**Kick-off: clamp for holding burettes and other glass on a laboratory stand**

School laboratories need a clamp that holds a burette, test tube or small flask neck on the upright rod of a stand. Pupils set it up, strip it down and drop it every week. We expect to sell 30,000 a year. It is a cheap product: schools buy it by the boxful, and price decides the order.

What it must do:

- Hold round glass from 10 to 35 mm in diameter. Glass of any of these sizes must also go in from the front.
- Fit stand rods of 12 to 12.7 mm, and older thin rods down to 6 mm. It must go on from the side, because other clamps are often already on the rod.
- Carry a filled 100 ml burette, 2.5 N, without slipping.
- Let the glass be tilted to any angle through a full turn and locked there against a twist of 0.3 N m.
- Take a 20 N downward push at the glass without bending or sliding.
- Hold the glass at least 95 mm from the rod's centre, so that a magnetic stirrer fits underneath.
- Measure no more than 190 mm overall when on a 12.7 mm rod, to suit the storage trays.
- Weigh no more than 130 g, since many school stands are light and tip easily.
- Need fingers only, with no tools.
- Withstand wiping with water or 70% ethanol. It is not sterilised.

We are an ordinary maker of laboratory hardware. We have presses, machining, welding, moulding and finishing in house, and regular suppliers for castings, profiles, plating, springs, wire goods and standard fasteners.

The designer's answer:

**What the loads really are**

The burette weighs only 2.5 N, so the glass sets sizes more than strength. Hands set the strength. Light fingers put about 0.1 N m on a small wing nut and firm ones 0.4 N m. On a larger screw or nut I expect 0.8 N m, and 1 N m from someone determined. The 20 N push acts a long way from the rod, so whatever joins jaws to rod sees real bending.

**One arm moves, and a bolt close to the hinge closes it**

Two arms that close equally would keep the glass centred, but they need a yoke and a link or gear between them. I fix one arm and hinge the other on a rivet. The price is that the glass centre wanders about 13 mm sideways between 10 and 35 mm glass. At 2.5 N that is a twist of some 30 N mm, which the tilt lock can carry.

The closing bolt sits 17 mm from the rivet and the middle of the jaw 53 mm. Going from 35 to 10 mm glass takes 9.0 mm of nut travel, or 11 turns of a No. 8-32 thread. With the bolt 35 mm out, the nut would travel about 9.0 x 35/17 = 18.5 mm, or 23 turns. That grips harder than the glass needs and is tedious.

The grip is still enough. With friction of 0.15, thread and seat take about 0.9 mm of torque arm, so 100 N mm pulls about 110 N in the bolt. Less up to 10 N for the spring, and times 17/53, that leaves just over 30 N on the glass. Friction on two sides then holds about 9 N against the 2.5 N needed.

Each jaw is a shallow V with a 10 mm root radius, or 9 mm inside its lining. Glass up to 18 mm lies in the roots, and larger glass on the straight flanks. The flanks slope 20 degrees at the tip and 35 at the heel, because the arms lean together on small glass. At 18 mm they stand at about 25 and 30 degrees to the centre line, nearly even. At 35 mm the tip flank still slopes 15 degrees inward, so the glass is not squeezed out forwards.

On bare steel, firm fingers may crack thin glass, and broken glass cuts. So each jaw is lined with a self-adhesive pad of EPDM rubber, 1 mm thick, which withstands ethanol and covers the whole jaw. Dry rubber should hold better than the friction of 0.15 that I reckon with, but the glass may be wet.

**Thin arms that firm fingers cannot fold**

At 0.4 N m the bolt pulls about 440 N and the glass sees 140 N. The bending moment at the bolt is 140 x 36 = 5,000 N mm. A flat strip 23 mm wide and 1.2 mm thick has a section modulus of 5.5 mm³, so it would reach 900 MPa and fold. I press the same 1.2 mm sheet into a channel, which runs out onto the jaw as a rib. Even with the bolt's slot cut in its back, the channel has about 35 mm³ and sees some 145 MPa. Stress is higher where it runs out into the jaw. I estimate 0.55 of yield there, to be tested. Both arms are S355-class steel, bought at this thickness as cold-rolled HC340LA strip, then blanked, formed, pierced, tumbled and zinc-plated. At 30,000 a year press tools pay, and they ask for one thickness, soft radii and a channel open toward the punch.

The bolt cannot stay square to both arms, so it leans by half the arm's angle in slots 5.2 mm long. On flat backs its head and nut would bear at their rims, about 4 mm off the axis. At 440 N that bends the thread root to about 550 MPa, beyond mild steel. So the back of each arm swells by 0.9 mm at the bolt, which keeps the contact within about 1.5 mm of the axis. That still leaves 440 x 1.5 / 3.2 = 206 MPa of bending and 55 MPa of tension, about 260 MPa against the roughly 250 MPa at which mild steel yields. The bolt must therefore be ordered in a stronger grade, which the parts list does not name yet. The same swelling forms a pocket inside for the spring. The bolt is a carriage bolt, whose square neck in the fixed arm's 4.5 mm wide slot stops it turning.

The spring goes round the bolt: 0.7 mm wire, 7.2 mm outside, 12 active coils, 30.5 mm free, about 0.74 N/mm. It pushes with about 3 N wide open and 10 N shut, so the moving arm always follows the nut.

**Tilting and locking**

A plain shank in a split boss would tilt freely, but only friction would stop it pulling out. I use a 1/4-20 threaded stud, standing 12 mm in the block that grips the rod, with a low wing nut jammed against the block. The jaws move 1.27 mm along the thread per turn. Behind the seated nut there is 1.5 mm before the arm's tail, so the stud can turn in by more than a full turn and be locked anywhere in it. The tapped depth is 14.5 mm, and fully in the stud reaches 13.5 mm.

The fixed arm's tail is closed round the other end of the stud and welded. The stud runs on just past the rivet, and the rear corners of the moving arm's ears meet it at full opening. The stop therefore costs no extra piece. It leaves 39 mm between the steel tips and 39 - 2 x 1 = 37 mm between the linings, enough for 35 mm glass to enter from the front. Some room is needed: 0.1 mm of error at the stop, 4.6 mm from the rivet, moves the tips, 63 mm from it, by 0.1 x 63 / 4.6 = 1.4 mm.

**Gripping the rod from the side**

A closed ring would have to be threaded over the top of the stand, so the bosshead is a hook. A 90 degree V seats the rod on two lines and a thumbscrew pushes it home. The screw's thread lets the tip come within 27.75 mm of the block's end face, which still clamps a rod just over 5 mm thick.

At 1 N m the screw pushes with about 1,150 N. The hook's back is 7 mm thick and 19 mm high, with its middle 13 mm from the screw's axis: 1,150 x 13/155 = 96 MPa bending plus 9 MPa tension. Aluminium 6061-T6 yields at about 240 MPa.

Every surface that matters runs straight through the height, so the piece is a slice of extrusion, drilled and tapped from both ends. It weighs about 41 g. Die-cast zinc would weigh about 100 g and break the mass limit. Die-cast aluminium would be light enough, but draft would taper the V along the rod. Our saw does not hold a slice this short, so slices are cut 30 mm long and faced to 19. That turns 37% of the profile into chips, and I accept it for now.

**Bought parts and assembly**

The spade thumbscrew, stud, both wing nuts, carriage bolt and semi-tubular rivet are bought steel parts. The linings are bought as pads cut to size.

The stud is laid in the fixed arm's open tail, which is closed and welded; the two are then zinc-plated together, since welding would burn off earlier zinc. The bolt, spring, moving arm and wing nut follow. The bolt is 44.5 mm long, so the nut catches its thread before the spring is squeezed. The rivet is set with 0.1 mm of play, and the linings are stuck in from the front, between the open jaws. Then come the lock nut, the bosshead and the thumbscrew.

**Against the brief**

- Glass 10 to 35 mm: met. The lined jaws shut round 8.8 mm. On 10 mm glass there is 3.5 mm between the steel tips and 1.4 mm between the linings, so the linings do not meet.
- Entry from the front: met, with a 37 mm gap between the linings.
- Rods of 6 to 12.7 mm, from the side: met.
- Burette of 2.5 N: met by calculation; wet glass to be tested.
- Tilt lock of 0.3 N m: a full turn is met. With 0.8 N m on the nut I estimate it slips at 0.55 N m, to be tested.
- Push of 20 N: to be tested. The stud is the piece I watch: 20 x 80 = 1,600 N mm at a 4.8 mm thread root is about 150 MPa, plus some 30 MPa from the lock nut, against roughly 250 MPa yield. The glass itself slides at about 9 N with 0.1 N m on the wing nut, so this push needs about 0.2 N m there. The block stays put on the rod: 0.8 N m on the thumbscrew gives about 920 N, and its tip alone holds 0.15 x 920 = 138 N.
- Reach of 95 mm: met, at about 108 mm on a 12.7 mm rod, and about 102 mm at worst, with 10 mm glass, a 6 mm rod and the stud turned fully in.
- Length of 190 mm: met, at 172 mm with the arms at their longest.
- Mass of 130 g: met, at 111 g.
- Fingers only: met.
- Weekly stripping and drops: not shown; both are to be tested, above all on the block's aluminium threads.
- Water and ethanol: zinc, nickel, bare aluminium and EPDM suit them; plating life, above all that of the spring's thin copper, and the hold of the linings' adhesive are to be tested.
- Price: not costed.

The weak spots come from my own trades and stay open. The linings spread the grip but do not limit it, so firm fingers may still crack thin glass. Whether it survives 0.4 N m on the wing nut is to be tested; if not, the nut needs a torque limit. A hard sideways push can swing the clamp round the rod. Acid attacks the zinc, and alkali or bleach the aluminium. Unscrewed far enough, the jaws come off the block, as nothing stops the stud outward. A filled burette would fall with them, though only after 12 / 1.27 = 9 turns. The stud needs an outward stop, which is not in the model yet. Until it is, the instructions in each box, still to be written, must say to turn the empty jaws fully in before each tilt, then back by less than a turn.

design.py (build123d, millimetres) builds the pieces and their assembly, and ends with product, the parts list, where each made piece names the folder of its shop programs. Its other words: bodies: what moves as one, the first standing still; joins: how the copies of a body hold; joints: a tree, each at 0 in the pose drawn; after: joints that move first; holds_by: the pair that keeps a setting, or hand, or load; stops: copies that meet at the end of a range; couples: gears, screws, belts and cables; followers: pushed along until they touch; springs: their two ends; order: each copy with the way it comes from, and how far; show: about six seconds of the product at work; stands: false if it is held, hung or bolted down; mounted: what a wall, door or bench holds; set: formed after fitting; comes_out: pulls right out; carries: the load of its use; yearly: how many are made in a year; spec: the ratings, loads, sizes and flows of such a product.

FILE: design.py
"""Burette clamp with bosshead, for glass of 10 to 35 mm on a stand rod of up to 12.7 mm."""
from collections import namedtuple
from functools import cache
from itertools import pairwise
from math import asin, atan2, cos, degrees, pi, radians, sin, sqrt, tan

from build123d import *


# Threads: 1/4-20 UNC on stem and thumbscrew, No. 8-32 UNC on the jaw bolt
THREAD, PITCH = 6.35, 1.27
BOLT_D, BOLT_PITCH = 4.17, 0.794

# Bosshead, a slice of extrusion: x from the block's end face, y and z from the stem's axis
ROD_D = 12.7  # the stand rod, "rod 12" of 12 to 12.7
BLOCK, BLOCK_L = 19, 28.5
VEE_X = 21.5  # root of the rod's 90 degree seat
HOOK_IN, HOOK_OUT, HOOK_BACK, SHOULDER_X = 52.5, 59.5, 16.5, 20.5
CORNER_R, LIP_R, VEE_R, BLEND_R, HOOK_IN_R, HOOK_OUT_R, EDGE_R = 2.5, 0.5, 1, 6, 5, 12, 0.3
TAP_DRILL, COUNTERSINK, SOCKET_THREAD, SOCKET_DEPTH = 5.1, 7, 14.5, 18

# Spade thumb screw 1/4-20 x 1-1/4: z from its tip
SCREW_TIP_X, SCREW_L, SCREW_THREAD_L = 38, 33, 31.75
BLADE_W, BLADE_L, BLADE_T, BLADE_RIM, BLADE_TURN = 25.4, 13, 4.4, 2.4, 3
GRIP_RIB, GRIP_RIB_H, GRIP_RIB_PITCH, GRIP_RIB_Z, GRIP_RIB_SPAN = 0.5, 0.2, 1.3, 38.5, (3, 11)

# Arms: x and y from the rivet, the jaw toward -x, the back toward +y
SHEET = 1.2
ARM_STEEL = "structural steel S355"
PIVOT_X, PIVOT_Y = -25.5, -8.5
OPEN = 8.5  # degrees by which the moving arm stands open from parallel
JAW_R, JAW_H, JAW_X, JAW_Y = 10, 23, -53, 5  # the jaw's round root, once lined, centres glass of up to 18
LINING = 1  # thickness of the rubber pad on each jaw
TIP_FLANK, HEEL_FLANK = 20, 35  # degrees: larger glass lies on these two straight flanks
JAW_TIP_X, JAW_HEEL_X, JAW_CORNER_R, HEEL_R, NECK_R = -62, -42.5, 2.5, 1.5, 3.5
FLOOR, FORM_BASE = 11.8, -6  # inside of the channel's back, and foot of the press tools
RIB_KNEE_X, RIB_CREST, RIB_END = -38.5, (-50, 18), (-60, 12.5)
KNEE_R, CREST_R, RIB_BLEND_R, EDGE_BLEND_R = 6, 15, 4, 10
EAR_R, EAR_ROOT, EAR_TIP, EAR_ROOT_R = 4.6, 5.5, 4.4, 1.5
EDGE_AT_EAR, EDGE_AT_POCKET, EDGE_AT_JAW = 5, 5.5, 8.7  # free edge of the channel's walls
CRIMP_X, TAIL_X, SEAM = 7.5, 17.5, 1.5  # the seam would shut at a bore of 5.9, so the tail grips the thinnest stud, 6.1
TAIL_WALL = 3  # between ears and crimp the walls reach this far past the stem's axis
STOP_X, STOP_Y, STOP_R = 6.5, -4.7, 0.8  # square corner of the moving arm's ears, which meets the stem when the jaws are wide open
BOLT_X = -17
RIVET_HOLE = 3.3
SLOT_L, SLOT_W = 5.2, 4.5  # the loose bolt leans in such a slot in each arm
SLOT_R, OVAL_R = 0.6, 2.2  # corners of the fixed arm's slot, which holds the bolt's square neck, and of the moving arm's

# The channel's sections, inside: half width, corner radius and rise of the floor; and where they lie along each arm
Section = namedtuple("Section", "half corner rise")
TROUGH, OUTER_EARS, INNER_EARS = Section(3.6, 3.3, 0), Section(3.3, 3, 0), Section(1.9, 1.6, -1.2)
POCKET = Section(4.4, 1.1, 0.9)  # seats the spring; its back swells, so that the bolt's head and the nut bear near the bolt's axis
TROUGH_END, POCKET_X, POCKET_END, TOOL_END = -25, -17.5, -12, 24
POCKET_ROWS = ((TROUGH_END, TROUGH), (POCKET_X, POCKET), (POCKET_END, OUTER_EARS))
FIXED_ROWS = (*POCKET_ROWS, (TOOL_END, OUTER_EARS))
MOVING_ROWS = (*POCKET_ROWS, (-EAR_ROOT, INNER_EARS), (TOOL_END, INNER_EARS))

# Semi-tubular rivet 1/8 x 7/16
RIVET_D, RIVET_HEAD, RIVET_HEAD_H = 3.1, 5.5, 0.9
RIVET_ROLL, RIVET_ROLL_H, RIVET_BORE, RIVET_BORE_L, RIVET_PLAY = 4.8, 0.6, 2.2, 1.4, 0.1

# Carriage bolt No. 8-32 x 1-3/4: z from the underside of its head
BOLT_L, BOLT_HEAD, BOLT_HEAD_H, BOLT_HEAD_R = 44.5, 8.5, 3, 2
NECK, NECK_L, NECK_CORNER_R = 4.2, 2.4, 0.6  # the square neck
ROCK_PLAY = 0.03

# Spring and stem
SPRING_D, SPRING_WIRE, SPRING_COILS = 7.2, 0.7, 12
SPRING_FREE = 30.5
STEM_L, STEM_IN = 38.1, 12  # length, and how far it stands in the bosshead

# Wing nuts: span and height of the wings, boss at its seat and top, boss height, wing thickness, radius of the seat's edge
Nut = namedtuple("Nut", "span high seat top deep wing edge")
WING_NUT, WING_NUT_TURN = Nut(21.5, 10.5, 10, 8, 4.5, 3, 1), 10
LOCK_NUT, LOCK_NUT_TURN = Nut(24, 9.5, 11.5, 10, 6.5, 2.4, 1.2), 43

AXIS_Z = JAW_H / 2
BACK = FLOOR + SHEET
STEM_X = STEM_IN - STEM_L
SCREW_BLANK = THREAD - 0.65 * PITCH  # the shank where no thread is rolled
UP = (Align.CENTER, Align.CENTER, Align.MIN)
DOWN = (Align.CENTER, Align.CENTER, Align.MAX)


def rounded_outline(corners):
    """A face through corners (x, y, radius)."""
    with BuildSketch() as outline:
        Polygon(*[c[:2] for c in corners], align=None)
        for x, y, radius in corners:
            if radius:
                fillet(outline.vertices().sort_by_distance((x, y, 0))[0], radius)
    return outline.sketch


def bosshead_section():
    half = BLOCK / 2
    return rounded_outline([
        (0, -half, CORNER_R), (BLOCK_L, -half, LIP_R), (BLOCK_L, VEE_X - BLOCK_L, LIP_R), (VEE_X, 0, VEE_R), (VEE_X + half, half, BLEND_R),
        (HOOK_IN, half, HOOK_IN_R), (HOOK_IN, -half, CORNER_R), (HOOK_OUT, -half, CORNER_R), (HOOK_OUT, HOOK_BACK, HOOK_OUT_R),
        (SHOULDER_X + HOOK_BACK - half, HOOK_BACK, BLEND_R), (SHOULDER_X, half, BLEND_R), (0, half, CORNER_R)])


def make_bosshead():
    with BuildPart() as boss:
        extrude(bosshead_section(), BLOCK / 2, both=True)
        fillet(boss.edges().filter_by(Plane.XY), EDGE_R)
        with Locations(Plane.ZY):  # the stem's socket
            CounterSinkHole(THREAD / 2, COUNTERSINK / 2, SOCKET_THREAD, 90)
            Hole(TAP_DRILL / 2, SOCKET_DEPTH)
        with Locations(Plane.YZ.offset(HOOK_OUT)):  # the thumbscrew's thread
            CounterSinkHole(THREAD / 2, COUNTERSINK / 2, HOOK_OUT - HOOK_IN, 90)
    return boss.part


def blade_section(proud=0):
    """The thumbscrew's blade seen along the screw: crowned, and thinner toward its tips."""
    tip, rim = BLADE_W / 2 + 0.1, BLADE_RIM / 2 + proud
    with BuildSketch() as section:
        with BuildLine():
            ThreePointArc((-tip, rim), (0, BLADE_T / 2 + proud), (tip, rim))
            mirror(about=Plane.XZ)
            for x in (-tip, tip):
                Line((x, -rim), (x, rim))
        make_face()
    return section.sketch


def make_thumbscrew():
    inner, outer = GRIP_RIB_SPAN
    with BuildPart() as screw:
        with BuildSketch(Plane.XZ):
            with Locations((0, SCREW_L + BLADE_L / 2)):
                Ellipse(BLADE_W / 2, BLADE_L / 2)
            split(bisect_by=Plane.YZ)
        revolve(axis=Axis.Z)
        extrude(blade_section(), 2 * SCREW_L, dir=(0, 0, 1), mode=Mode.INTERSECT)
        with BuildSketch(*[Plane.XY.offset(GRIP_RIB_Z + k * GRIP_RIB_PITCH) for k in (-1, 0, 1)]):
            add(blade_section(GRIP_RIB_H))
            Rectangle(2 * outer, BLADE_W, mode=Mode.INTERSECT)
            Rectangle(2 * inner, BLADE_W, mode=Mode.SUBTRACT)
        extrude(amount=GRIP_RIB)
        Cylinder(SCREW_BLANK / 2, SCREW_L + 0.2, align=UP)
        Cylinder(THREAD / 2, SCREW_THREAD_L, align=UP)
        chamfer(screw.edges().sort_by(Axis.Z)[0], 0.6 * PITCH)
    return screw.part


def section_at(rows, x):
    """The channel's section at x: each row blends into the next."""
    (x0, a), (x1, b) = next(pair for pair in pairwise(rows) if x <= pair[1][0])
    share = (1 - cos(pi * (x - x0) / (x1 - x0))) / 2
    return Section(*(p + (q - p) * share for p, q in zip(a, b)))


def channel_section(rows, x, skin):
    half, corner, rise = section_at(rows, x)
    with BuildSketch(Plane.YZ.offset(x)) as section:
        with Locations((FLOOR + rise + skin, 0)):
            RectangleRounded(2 * (FLOOR - FORM_BASE), 2 * (half + skin), corner + skin, align=(Align.MAX, Align.CENTER))
        split(bisect_by=Plane.YZ.offset(FORM_BASE))
    return section.sketch


def on_flank(angle, x, skin=0):
    """The point at x of the jaw's flank that slopes by this angle: -TIP_FLANK or HEEL_FLANK."""
    return Vector(x, JAW_Y + (JAW_R + skin) / cos(radians(angle)) - (x - JAW_X) * tan(radians(angle)))


def jaw_outline(skin):
    """A shallow V with a round root, its flanks run on past tip and heel."""
    apex = JAW_X + (JAW_R + skin) * sin(radians(HEEL_FLANK - TIP_FLANK) / 2) / cos(radians(HEEL_FLANK + TIP_FLANK) / 2)
    tip, root, heel = on_flank(-TIP_FLANK, JAW_TIP_X - JAW_R, skin), on_flank(HEEL_FLANK, apex, skin), on_flank(HEEL_FLANK, JAW_HEEL_X + JAW_R, skin)
    return rounded_outline([(tip.X, FORM_BASE, 0), (heel.X, FORM_BASE, 0), (heel.X, heel.Y, 0), (root.X, root.Y, JAW_R + skin), (tip.X, tip.Y, 0)])


@cache
def jaw_form(skin):
    """The jaw, and the channel that climbs onto it and runs out there as a rib."""
    with BuildPart() as form:
        with BuildSketch():
            add(rounded_outline([(TROUGH_END, FORM_BASE, 0), (TROUGH_END, FLOOR, 0), (RIB_KNEE_X, FLOOR, KNEE_R), (*RIB_CREST, CREST_R),
                                 (*RIB_END, 0), (RIB_END[0], FORM_BASE, 0)]))
            if skin:
                offset(amount=skin, kind=Kind.INTERSECTION)
        extrude(amount=TROUGH.half + skin, both=True)
        fillet([e for e in form.edges().filter_by(Plane.XY) if e.bounding_box().min.Y > 0], TROUGH.corner + skin)
        split(bisect_by=Plane.YZ.offset(TROUGH_END), keep=Keep.BOTTOM)
        split(bisect_by=Plane.ZX.offset(FORM_BASE))
        extrude(jaw_outline(skin), JAW_H, both=True)
        rims = [e for f in form.faces() if f.bounding_box().size.Z > JAW_H / 2 and f.bounding_box().min.Y > 0 for e in f.edges()]
        fillet([e for e in form.edges() if e in rims and max(abs(v.Z) for v in e.vertices()) < JAW_H / 2], RIB_BLEND_R - skin)  # the rib's foot
    return form.part


@cache
def arm_form(rows, skin):
    """The solid that an arm is pressed over (skin 0), or the same with the sheet on it (skin SHEET)."""
    with BuildPart() as form:
        add(jaw_form(skin))
        for (x0, a), (x1, b) in pairwise(rows):
            if a == b:
                extrude(channel_section(rows, x0, skin), x1 - x0, dir=(1, 0, 0))
            else:
                loft([channel_section(rows, x0 + (x1 - x0) * k / 8, skin) for k in range(9)])
    return form.part


def pressed_arm(rows, tail, slot_r):
    """The pressing, trimmed and pierced from the side and from the back. tail: the side view's corners behind the rivet."""
    outward = Vector(0, 1).rotate(Axis.Z, TIP_FLANK)
    tip_in, tip_edge, tip_out = (on_flank(-TIP_FLANK, JAW_TIP_X) + outward * d for d in (-SHEET, 1.5 * SHEET, JAW_R))
    wide, end = POCKET.half + SHEET + 0.1, tail[-1][0]
    side_view = [(tip_out.X, tip_out.Y, 0), (tip_in.X, tip_in.Y, 0), (JAW_HEEL_X, EDGE_AT_JAW, 0), (TROUGH_END, EDGE_AT_POCKET, EDGE_BLEND_R),
                 (-EAR_ROOT, EDGE_AT_EAR, EAR_ROOT_R), (-EAR_TIP, -EAR_R, EAR_R), *tail, (end, tip_out.Y, 0)]
    back_view = [(tip_edge.X, JAW_H / 2, JAW_CORNER_R), (JAW_HEEL_X, JAW_H / 2, HEEL_R), (JAW_HEEL_X, wide, NECK_R), (end + 1, wide, 0)]
    with BuildPart() as arm:
        add(arm_form(rows, SHEET))
        add(arm_form(rows, 0), mode=Mode.SUBTRACT)
        with BuildSketch():
            add(rounded_outline(side_view))
            Circle(RIVET_HOLE / 2, mode=Mode.SUBTRACT)
        extrude(amount=JAW_H, both=True, mode=Mode.INTERSECT)
        with BuildSketch(Plane.XZ):
            add(rounded_outline([(x, -z, r) for x, z, r in back_view] + back_view[::-1]))
            with Locations((BOLT_X, 0)):
                RectangleRounded(SLOT_L, SLOT_W, slot_r, mode=Mode.SUBTRACT)
        extrude(amount=JAW_H, both=True, mode=Mode.INTERSECT)
    return arm.part


def fixed_pressing(tail):
    return pressed_arm(FIXED_ROWS, [(EAR_TIP, -EAR_R, EAR_R), (EAR_ROOT, -PIVOT_Y - TAIL_WALL, 0), *tail], SLOT_R)


def make_fixed_arm():
    middle = (THREAD + SHEET) / 2
    with BuildPart() as arm:
        add(fixed_pressing([(EAR_ROOT, -PIVOT_Y, 0), (CRIMP_X, -PIVOT_Y, 0)]))
        with BuildSketch(Plane.YZ.offset(EAR_ROOT)):  # the walls curl in toward the crimp
            with Locations((-PIVOT_Y, OUTER_EARS.half)):
                Rectangle(TAIL_WALL, SHEET, align=(Align.MAX, Align.MIN))
        with BuildSketch(Plane.YZ.offset(CRIMP_X)):
            with BuildLine():
                CenterArc((-PIVOT_Y, 0), middle, 90, degrees(TAIL_WALL / middle))
            trace(line_width=SHEET)
        mirror(loft(), about=Plane.XY)
        with BuildSketch(Plane.YZ.offset(CRIMP_X)):  # the tail, closed round the stem
            with Locations((-PIVOT_Y, 0)):
                Circle(THREAD / 2 + SHEET)
                Circle(THREAD / 2, mode=Mode.SUBTRACT)
                Rectangle(THREAD, SEAM, align=(Align.MAX, Align.CENTER), mode=Mode.SUBTRACT)
        extrude(amount=TAIL_X - CRIMP_X)
    return arm.part


def make_moving_arm():
    return pressed_arm(MOVING_ROWS, [(STOP_X, STOP_Y, STOP_R), (STOP_X, BACK, 0)], OVAL_R)


def make_lining():
    """A rubber pad as it lies on an arm's jaw, where it bridges the hollow of the rib."""
    with BuildPart() as lining:
        with BuildSketch():
            add(jaw_outline(0))
            add(jaw_outline(-LINING), mode=Mode.SUBTRACT)
        extrude(amount=JAW_H, both=True)
        with BuildSketch(Plane.XZ):
            with Locations(((JAW_TIP_X + JAW_HEEL_X) / 2, 0)):
                RectangleRounded(JAW_HEEL_X - JAW_TIP_X, JAW_H, JAW_CORNER_R)
        extrude(amount=JAW_H, both=True, mode=Mode.INTERSECT)
    return lining.part


def make_rivet():
    """As set, with play so that the arm swings."""
    grip = 2 * (OUTER_EARS.half + SHEET) + RIVET_PLAY
    with BuildPart() as rivet:
        Cylinder(RIVET_HEAD / 2, RIVET_HEAD_H, align=UP)
        Cylinder(RIVET_D / 2, grip, align=DOWN)
        with Locations((0, 0, -grip)):
            Cylinder(RIVET_ROLL / 2, RIVET_ROLL_H, align=DOWN)
        rims = rivet.edges().filter_by(GeomType.CIRCLE).sort_by(Axis.Z)
        fillet([rims[0], rims[-1]], RIVET_ROLL_H - 0.1)
        with Locations((0, 0, -grip - RIVET_ROLL_H)):
            Cylinder(RIVET_BORE / 2, RIVET_BORE_L, align=UP, mode=Mode.SUBTRACT)
    return rivet.part


def make_jaw_bolt():
    with BuildPart() as bolt:
        Cylinder(BOLT_HEAD / 2, BOLT_HEAD_H, align=UP)
        fillet(bolt.edges().sort_by(Axis.Z)[-1], BOLT_HEAD_R)
        with BuildSketch():
            RectangleRounded(NECK, NECK, NECK_CORNER_R)
        extrude(amount=-NECK_L)
        Cylinder(BOLT_D / 2, BOLT_L, align=DOWN)
        chamfer(bolt.edges().sort_by(Axis.Z)[0], 0.6 * BOLT_PITCH)
    return bolt.part


def make_spring():
    """The room that its coils take as fitted."""
    with BuildPart() as spring:
        Cylinder(SPRING_D / 2, SPRING_L, align=UP)
        Hole(SPRING_D / 2 - SPRING_WIRE)
    return spring.part


def make_stem():
    with BuildPart() as stem:
        Cylinder(THREAD / 2, STEM_L, align=UP)
        chamfer(stem.edges().filter_by(GeomType.CIRCLE), 0.5 * PITCH)
    return stem.part


def wing_nut(bore, n):
    """A cold-formed wing nut with its seat on z = 0."""
    root, foot, shoulder = bore / 2 + 0.3, 0.2 * n.deep, 0.9 * n.deep
    with BuildPart() as nut:
        with BuildSketch(Plane.XZ):
            add(rounded_outline([(root, foot, 0), (0.42 * n.seat, foot, 0), (n.span / 2, 0.55 * n.high, 3), (n.span / 2, n.high, 1.2),
                                 (0.32 * n.span, n.high, 1.2), (0.47 * n.top, shoulder, 0), (root, shoulder, 0)]))
        extrude(amount=n.wing / 2, both=True)
        fillet(nut.edges().filter_by(Plane.XZ), 0.2 * n.wing)
        mirror(about=Plane.YZ)
        with BuildSketch(Plane.XZ):
            add(rounded_outline([(bore / 2, 0, 0), (n.seat / 2, 0, n.edge), (n.top / 2, n.deep, 0.5), (bore / 2, n.deep, 0)]))
        revolve(axis=Axis.Z)
    return nut.part


def make_wing_nut():
    return wing_nut(BOLT_D, WING_NUT)


def make_lock_nut():
    return wing_nut(THREAD, LOCK_NUT)


def on_pocket(x, opening, skin=SHEET):
    """A point of an arm's back (or floor, skin 0), along and across the line that halves the opening. The bolt stands square to that line."""
    return Vector(x, FLOOR + section_at(POCKET_ROWS, x).rise + skin).rotate(Axis.Z, -opening / 2)


def under(radius, opening, skin=SHEET):
    """Heights of the pocket within this radius of the bolt's axis."""
    return [on_pocket(BOLT_X + radius * k / 40, opening, skin).Y for k in range(-40, 41)]


def seat(opening=OPEN):
    """From the middle line to the bolt's head on one side, and to the wing nut on the other."""
    return max(under(BOLT_HEAD / 2, opening)) + ROCK_PLAY


SPRING_L = 2 * min(under(SPRING_D / 2, OPEN, 0))

# Places: on the stem's axis, at the rivet, and on the bolt midway between the arms, with z toward its tip
ON_AXIS = Pos(0, 0, AXIS_Z)
AT_PIVOT = ON_AXIS * Pos(PIVOT_X, PIVOT_Y)
ON_BOLT = AT_PIVOT * Rot(0, 0, OPEN / 2) * Pos(on_pocket(BOLT_X, OPEN).X, 0) * Rot(90, 0, 0)
AT_SCREW = ON_AXIS * Pos(SCREW_TIP_X, 0) * Rot(BLADE_TURN, 0, 0) * Plane.YZ.location
AT_LOCK_NUT = ON_AXIS * Rot(-LOCK_NUT_TURN, 0, 0) * Plane.YZ.location * Rot(180, 0, 0)
AT_MOVING_ARM = AT_PIVOT * Rot(0, 0, OPEN) * Rot(180, 0, 0)
AT_WING_NUT = ON_BOLT * Pos(0, 0, seat()) * Rot(0, 0, WING_NUT_TURN)

if __name__ == "__main__":
    assembly = Compound(children=[
        ON_AXIS * make_bosshead(),  # Bosshead-1
        AT_SCREW * make_thumbscrew(),  # Thumbscrew-1
        ON_AXIS * Pos(STEM_X, 0) * Plane.YZ.location * make_stem(),  # Stem-1
        AT_LOCK_NUT * make_lock_nut(),  # Lock nut-1
        AT_PIVOT * make_fixed_arm(),  # Fixed arm-1
        AT_PIVOT * make_lining(),  # Lining-1
        AT_MOVING_ARM * make_moving_arm(),  # Moving arm-1
        AT_MOVING_ARM * make_lining(),  # Lining-2
        AT_PIVOT * Pos(0, 0, OUTER_EARS.half + SHEET) * make_rivet(),  # Rivet-1
        ON_BOLT * Pos(0, 0, -seat()) * Rot(180, 0, 0) * make_jaw_bolt(),  # Jaw bolt-1
        ON_BOLT * Pos(0, 0, -SPRING_L / 2) * make_spring(),  # Spring-1
        AT_WING_NUT * make_wing_nut(),  # Wing nut-1
    ])


def point(place, x=0, y=0, z=0):
    return list((place * Pos(x, y, z)).position)


def turn(travel, pitch=PITCH):
    """Degrees of a screw for this travel."""
    return int(travel / pitch * 360)


def wing_turn(opening):
    return turn(2 * (seat() - seat(opening)), BOLT_PITCH)


def thread(male, d, pitch, start, end):
    return {"male": male, "d": d, "pitch": pitch, "from": start, "to": end}


def act(name, joint, grip, at, hold, by, curve):
    return {"act": name, "joint": joint, "from": curve[0][0], "to": curve[-1][0], "grip": grip, "at": at, "hold": hold, "by": by, "curve": curve, "source": "worked"}


def glass_act(name):
    """The hand carries a filled test tube through the open jaws' height."""
    return {"act": name, "mate": "16x100", "at": IN_JAWS, "hold": "Bosshead-1", "by": ["weight"], "curve": [[0, 0.2], [JAW_H, 0.2]], "source": "worked"}


# The moving arm's angles: with its ears' corners on the stem, on a tube of 16, and with the jaws' tips together, round a gap of 9
TUBE_D, TIP, ROOT, STOP = 16, on_flank(-TIP_FLANK, JAW_TIP_X, -LINING), Vector(-JAW_X, JAW_Y), Vector(STOP_X - STOP_R, -STOP_Y - STOP_R)
STEM_SIDE = -PIVOT_Y - sqrt(THREAD**2 / 4 - INNER_EARS.half**2)
WIDEST = round(degrees(asin((STEM_SIDE - STOP_R) / STOP.length) - atan2(STOP.Y, STOP.X)), 1)
ON_TUBE = -round(2 * degrees(asin((JAW_R - LINING - TUBE_D / 2) / ROOT.length) + atan2(ROOT.Y, ROOT.X)), 1)
SHUT = -round(2 * degrees(atan2(TIP.Y, -TIP.X)), 1)
NIPPED = wing_turn(ON_TUBE)
SLOTS = on_pocket(BOLT_X, OPEN).Y  # from the middle line to each of the bolt's slots
TO_TIP, TO_HEAD = (list(ON_BOLT.z_axis.direction * way) for way in (1, -1))
SLACK = turn(-PIVOT_X - TAIL_X - LOCK_NUT.deep)  # the lock nut's room between block and crimp
EASED, SWUNG = 90, 90  # a quarter turn of it frees the swivel; the jaws are then turned to hold a tube level
ON_ROD = turn(SCREW_TIP_X - VEE_X - ROD_D / 2 * (1 + sqrt(2)))  # the thumbscrew meets the rod

# Where the fingers grip, and what resists them
BLADE = point(AT_SCREW, z=SCREW_L + BLADE_L / 2)
LOCK_WING = point(AT_LOCK_NUT, x=0.4 * LOCK_NUT.span, z=0.8 * LOCK_NUT.high)
ARM_WALL = point(AT_PIVOT, (TROUGH_END + RIB_KNEE_X) / 2, FLOOR - TROUGH.corner, TROUGH.half + SHEET)
NUT_WING = point(AT_WING_NUT, x=0.4 * WING_NUT.span, z=0.8 * WING_NUT.high)
IN_JAWS = point(AT_PIVOT, JAW_X, JAW_Y + JAW_R - LINING - TUBE_D / 2)
BY_ROD = [["Thumbscrew-1", "Bosshead-1"], "stand rod in the seat"]
BY_LOCK = [["Lock nut-1", "Bosshead-1"], ["Lock nut-1", "Stem-1"]]
BY_JAWS = ["Spring-1", ["Wing nut-1", "Jaw bolt-1"], ["Wing nut-1", "Moving arm-1"], "glass in the jaws"]

product = {
    "name": "Burette clamp with bosshead",
    "yearly": 30000,
    "pieces": {
        "Bosshead": {"folder": "bosshead", "material": "aluminium 6061-T6", "finish": "aluminium",
                     "threads": [thread(False, THREAD, PITCH, [0, 0, 0], [SOCKET_THREAD, 0, 0]), thread(False, THREAD, PITCH, [HOOK_IN, 0, 0], [HOOK_OUT, 0, 0])]},
        "Fixed arm": {"folder": "fixed_arm", "material": ARM_STEEL, "finish": "zinc steel", "set": True},
        "Moving arm": {"folder": "moving_arm", "material": ARM_STEEL, "finish": "zinc steel"},
        "Spring": {"folder": "spring", "material": "spring steel", "finish": "copper"},
        "Lining": {"bought": "self-adhesive pad 21.4 x 23 x 1, corners 2.5, EPDM rubber", "material": "EPDM rubber", "finish": "rubber", "grams": 0.6},
        "Thumbscrew": {"bought": "spade thumb screw 1/4-20 x 1-1/4, blade 25.4, steel, nickel plated", "material": "mild steel", "finish": "nickel", "grams": 14,
                       "threads": [thread(True, THREAD, PITCH, [0, 0, 0], [0, 0, SCREW_THREAD_L])]},
        "Jaw bolt": {"bought": "carriage bolt No. 8-32 x 1-3/4, steel, nickel plated", "material": "mild steel", "finish": "nickel", "grams": 4.6,
                     "threads": [thread(True, BOLT_D, BOLT_PITCH, [0, 0, -BOLT_L], [0, 0, -NECK_L])]},
        "Rivet": {"bought": "semi-tubular rivet 1/8 x 7/16, steel", "material": "mild steel", "finish": "zinc steel", "grams": 0.7, "set": True},
        # The stud is bought bare, and is plated with the fixed arm after welding
        "Stem": {"bought": "threaded stud 1/4-20 x 1-1/2, low-carbon steel, bare", "material": "mild steel", "finish": "zinc steel", "grams": 7.2,
                 "threads": [thread(True, THREAD, PITCH, [0, 0, 0], [0, 0, STEM_L])]},
        "Lock nut": {"bought": "wing nut with low wings, 1/4-20, span 24, steel", "material": "mild steel", "finish": "nickel", "grams": 4.3,
                     "threads": [thread(False, THREAD, PITCH, [0, 0, 0], [0, 0, LOCK_NUT.deep])]},
        "Wing nut": {"bought": "wing nut, American form, No. 8-32, span 21.5, steel", "material": "mild steel", "finish": "zinc steel", "grams": 3.5,
                     "threads": [thread(False, BOLT_D, BOLT_PITCH, [0, 0, 0], [0, 0, WING_NUT.deep])]},
    },
    "bodies": {
        "boss": ["Bosshead-1"],
        "thumbscrew": ["Thumbscrew-1"],
        "fixed arm": ["Fixed arm-1", "Stem-1", "Rivet-1", "Lining-1"],
        "bolt": ["Jaw bolt-1", "Spring-1"],
        "lock nut": ["Lock nut-1"],
        "moving arm": ["Moving arm-1", "Lining-2"],
        "wing nut": ["Wing nut-1"],
    },
    # The tail is closed round the stem and resistance-welded to the crests of its thread; the rivet may turn in all four ears
    "joins": [["Fixed arm-1", "Stem-1", "weld"], ["Rivet-1", "Fixed arm-1", "stake"],
              ["Lining-1", "Fixed arm-1", "glue"], ["Lining-2", "Moving arm-1", "glue"]],
    "joints": [
        # With no rod in the seat, the thumbscrew stops where its thread runs out
        {"name": "thumbscrew", "type": "screw", "on": "boss", "moves": "thumbscrew", "at": point(ON_AXIS, HOOK_OUT), "axis": [-1, 0, 0], "pitch": PITCH,
         "range": [turn(SCREW_TIP_X - HOOK_OUT - 1), turn(SCREW_TIP_X + SCREW_THREAD_L - HOOK_OUT)], "comes_out": True},
        # The stem is off its thread after STEM_IN, and is drawn one diameter clear of the block
        {"name": "swivel", "type": "screw", "on": "boss", "moves": "fixed arm", "at": point(ON_AXIS), "axis": [1, 0, 0], "pitch": PITCH,
         "range": [turn(-STEM_IN - THREAD), SLACK], "after": {"lock": -SLACK}, "holds_by": ["Lock nut-1", "Bosshead-1"], "comes_out": True},
        # The nut is jammed on the block. Backed off, it lets the stem turn in by the same angle, and so locks the jaws anywhere in a full turn
        {"name": "lock", "type": "screw", "on": "fixed arm", "moves": "lock nut", "at": point(ON_AXIS), "axis": [1, 0, 0], "pitch": PITCH,
         "range": [-SLACK, 0]},
        {"name": "jaw", "type": "hinge", "on": "fixed arm", "moves": "moving arm", "at": point(AT_PIVOT), "axis": [0, 0, -1], "range": [OPEN - WIDEST, OPEN - SHUT]},
        {"name": "lean", "type": "hinge", "on": "fixed arm", "moves": "bolt", "at": point(ON_BOLT, z=-SLOTS), "axis": [0, 0, -1],
         "range": [(OPEN - WIDEST) / 2, (OPEN - SHUT) / 2]},
        {"name": "wing", "type": "screw", "on": "bolt", "moves": "wing nut", "at": point(AT_WING_NUT), "axis": TO_HEAD, "pitch": BOLT_PITCH,
         "range": [turn(2 * seat() - BOLT_L - 1, BOLT_PITCH), wing_turn(SHUT)], "comes_out": True},
    ],
    "stops": [{"joint": "swivel", "at": SLACK, "between": ["Lock nut-1", "Bosshead-1"]},
              {"joint": "lock", "at": 0, "between": ["Lock nut-1", "Bosshead-1"]},
              {"joint": "lock", "at": -SLACK, "between": ["Lock nut-1", "Fixed arm-1"]},
              {"joint": "jaw", "at": OPEN - WIDEST, "between": ["Moving arm-1", "Stem-1"]},
              {"joint": "jaw", "at": OPEN - SHUT, "between": ["Lining-2", "Lining-1"]}],
    "followers": [{"joint": "jaw", "between": ["Moving arm-1", "Wing nut-1"], "toward": -1}],
    # Both slots lie equally far from the rivet, so the moving arm's slot leans the bolt by half of the arm's angle
    "couples": [{"follows": "lean", "drive": "jaw", "ratio": 0.5, "between": ["Jaw bolt-1", "Moving arm-1"]}],
    "springs": [{"copy": "Spring-1", "from": ["fixed arm", point(ON_BOLT, z=-SPRING_L / 2)], "to": ["moving arm", point(ON_BOLT, z=SPRING_L / 2)]}],
    "order": [
        {"put": ["Bosshead-1"]},
        {"group": "jaws", "steps": [
            {"put": ["Stem-1"]},
            {"put": ["Fixed arm-1"], "from": [0, 1, 0], "travel": 20},  # its open tail is laid over the stem, closed and welded; both are then plated
            {"put": ["Jaw bolt-1"], "from": TO_HEAD, "travel": 50},
            {"put": ["Spring-1"], "from": TO_TIP, "travel": 50},
            {"put": ["Moving arm-1"], "from": TO_TIP, "travel": 45},
            {"put": ["Wing nut-1"], "from": TO_TIP, "travel": 20},
            {"put": ["Rivet-1"], "from": [0, 0, 1], "travel": 15},
            {"put": ["Lining-1"], "from": [-0.8, -0.6, 0], "travel": 40},  # both linings go in between the open jaws
            {"put": ["Lining-2"], "from": [-0.8, 0.6, 0], "travel": 40},
            {"put": ["Lock nut-1"], "from": [1, 0, 0], "travel": 25}]},
        {"put": ["@jaws"], "from": [-1, 0, 0], "travel": 15},
        {"put": ["Thumbscrew-1"], "from": [1, 0, 0], "travel": 25},
    ],
    "show": [
        {"move": {"thumbscrew": ON_ROD}, "seconds": 0.5},
        {"move": {"wing": wing_turn(SHUT + 0.5)}, "seconds": 1.6},
        {"move": {"lock": -SWUNG - EASED}, "seconds": 0.6},
        {"move": {"swivel": SWUNG}, "seconds": 0.6},
        {"move": {"lock": -SWUNG}, "seconds": 0.3},
        {"move": {"wing": 0}, "seconds": 1.4},
        {"move": {"lock": -SWUNG - EASED}, "seconds": 0.4},
        {"move": {"swivel": 0}, "seconds": 0.5},
        {"move": {"lock": 0}, "seconds": 0.3},
    ],
    "stands": False,
    "mounted": ["Bosshead-1"],
    "carries": [{"on": ["Fixed arm-1", "Moving arm-1"], "newtons": 2.5}],  # a filled burette of 100 ml
    "spec": {
        "grams": 111,
        "mates": [["Bosshead-1", "rod 12"]],
        "meets": ["water", "ethanol"],
        "work": [{"drive": "wing", "by": "finger", "out": "jaw", "travel": 29, "newtons": 25 * -JAW_X}],  # 25 N of grip
        # The wing nut needs 0.1 N m; firm fingers give 0.4
        "loads": [{"joint": "thumbscrew", "newton_metres": 1}, {"joint": "wing", "newton_metres": 0.4}, {"joint": "swivel", "newton_metres": 0.3}],
        "acts": [
            {"act": "lift", "mate": "rod 12", "grip": "Bosshead-1", "at": point(ON_AXIS, BLOCK_L / 2), "by": ["weight"],
             "curve": [[0, 0], [1, 1], [20, 1]], "source": "worked"},
            act("tighten thumbscrew on rod", "thumbscrew", "Thumbscrew-1", BLADE, "Bosshead-1", BY_ROD, [[-1440, 2], [ON_ROD, 2], [ON_ROD + 60, 800]]),
            # With the lock nut still slack, the jaws are turned from level to upright
            act("swivel jaws", "swivel", "Fixed arm-1", ARM_WALL, "Bosshead-1", [["Stem-1", "Bosshead-1"]], [[-SWUNG, 2], [-SWUNG / 2, 8], [0, 11]]),
            act("tighten lock nut", "lock", "Lock nut-1", LOCK_WING, "Fixed arm-1", BY_LOCK, [[-EASED, 2], [-10, 2], [0, 800]]),
            glass_act("put tube between jaws"),
            act("pinch arms", "jaw", "Moving arm-1", point(AT_MOVING_ARM, JAW_X, JAW_Y + JAW_R + SHEET), "Fixed arm-1", ["Spring-1"],
                [[0, 1.1], [OPEN - ON_TUBE, 3]]),
            act("close jaws on glass", "wing", "Wing nut-1", NUT_WING, "Bosshead-1", BY_JAWS, [[0, 4], [NIPPED, 8], [NIPPED + 30, 100]]),
            act("open jaws", "wing", "Wing nut-1", NUT_WING, "Bosshead-1", BY_JAWS, [[NIPPED + 30, 75], [NIPPED, 6], [0, 3]]),
            glass_act("take tube out of jaws"),
            act("slacken lock nut", "lock", "Lock nut-1", LOCK_WING, "Bosshead-1", BY_LOCK, [[0, 600], [-10, 2], [-EASED, 2]]),
            act("loosen thumbscrew from rod", "thumbscrew", "Thumbscrew-1", BLADE, "Bosshead-1", BY_ROD, [[ON_ROD + 60, 550], [ON_ROD, 2], [-1440, 2]]),
        ],
    },
}
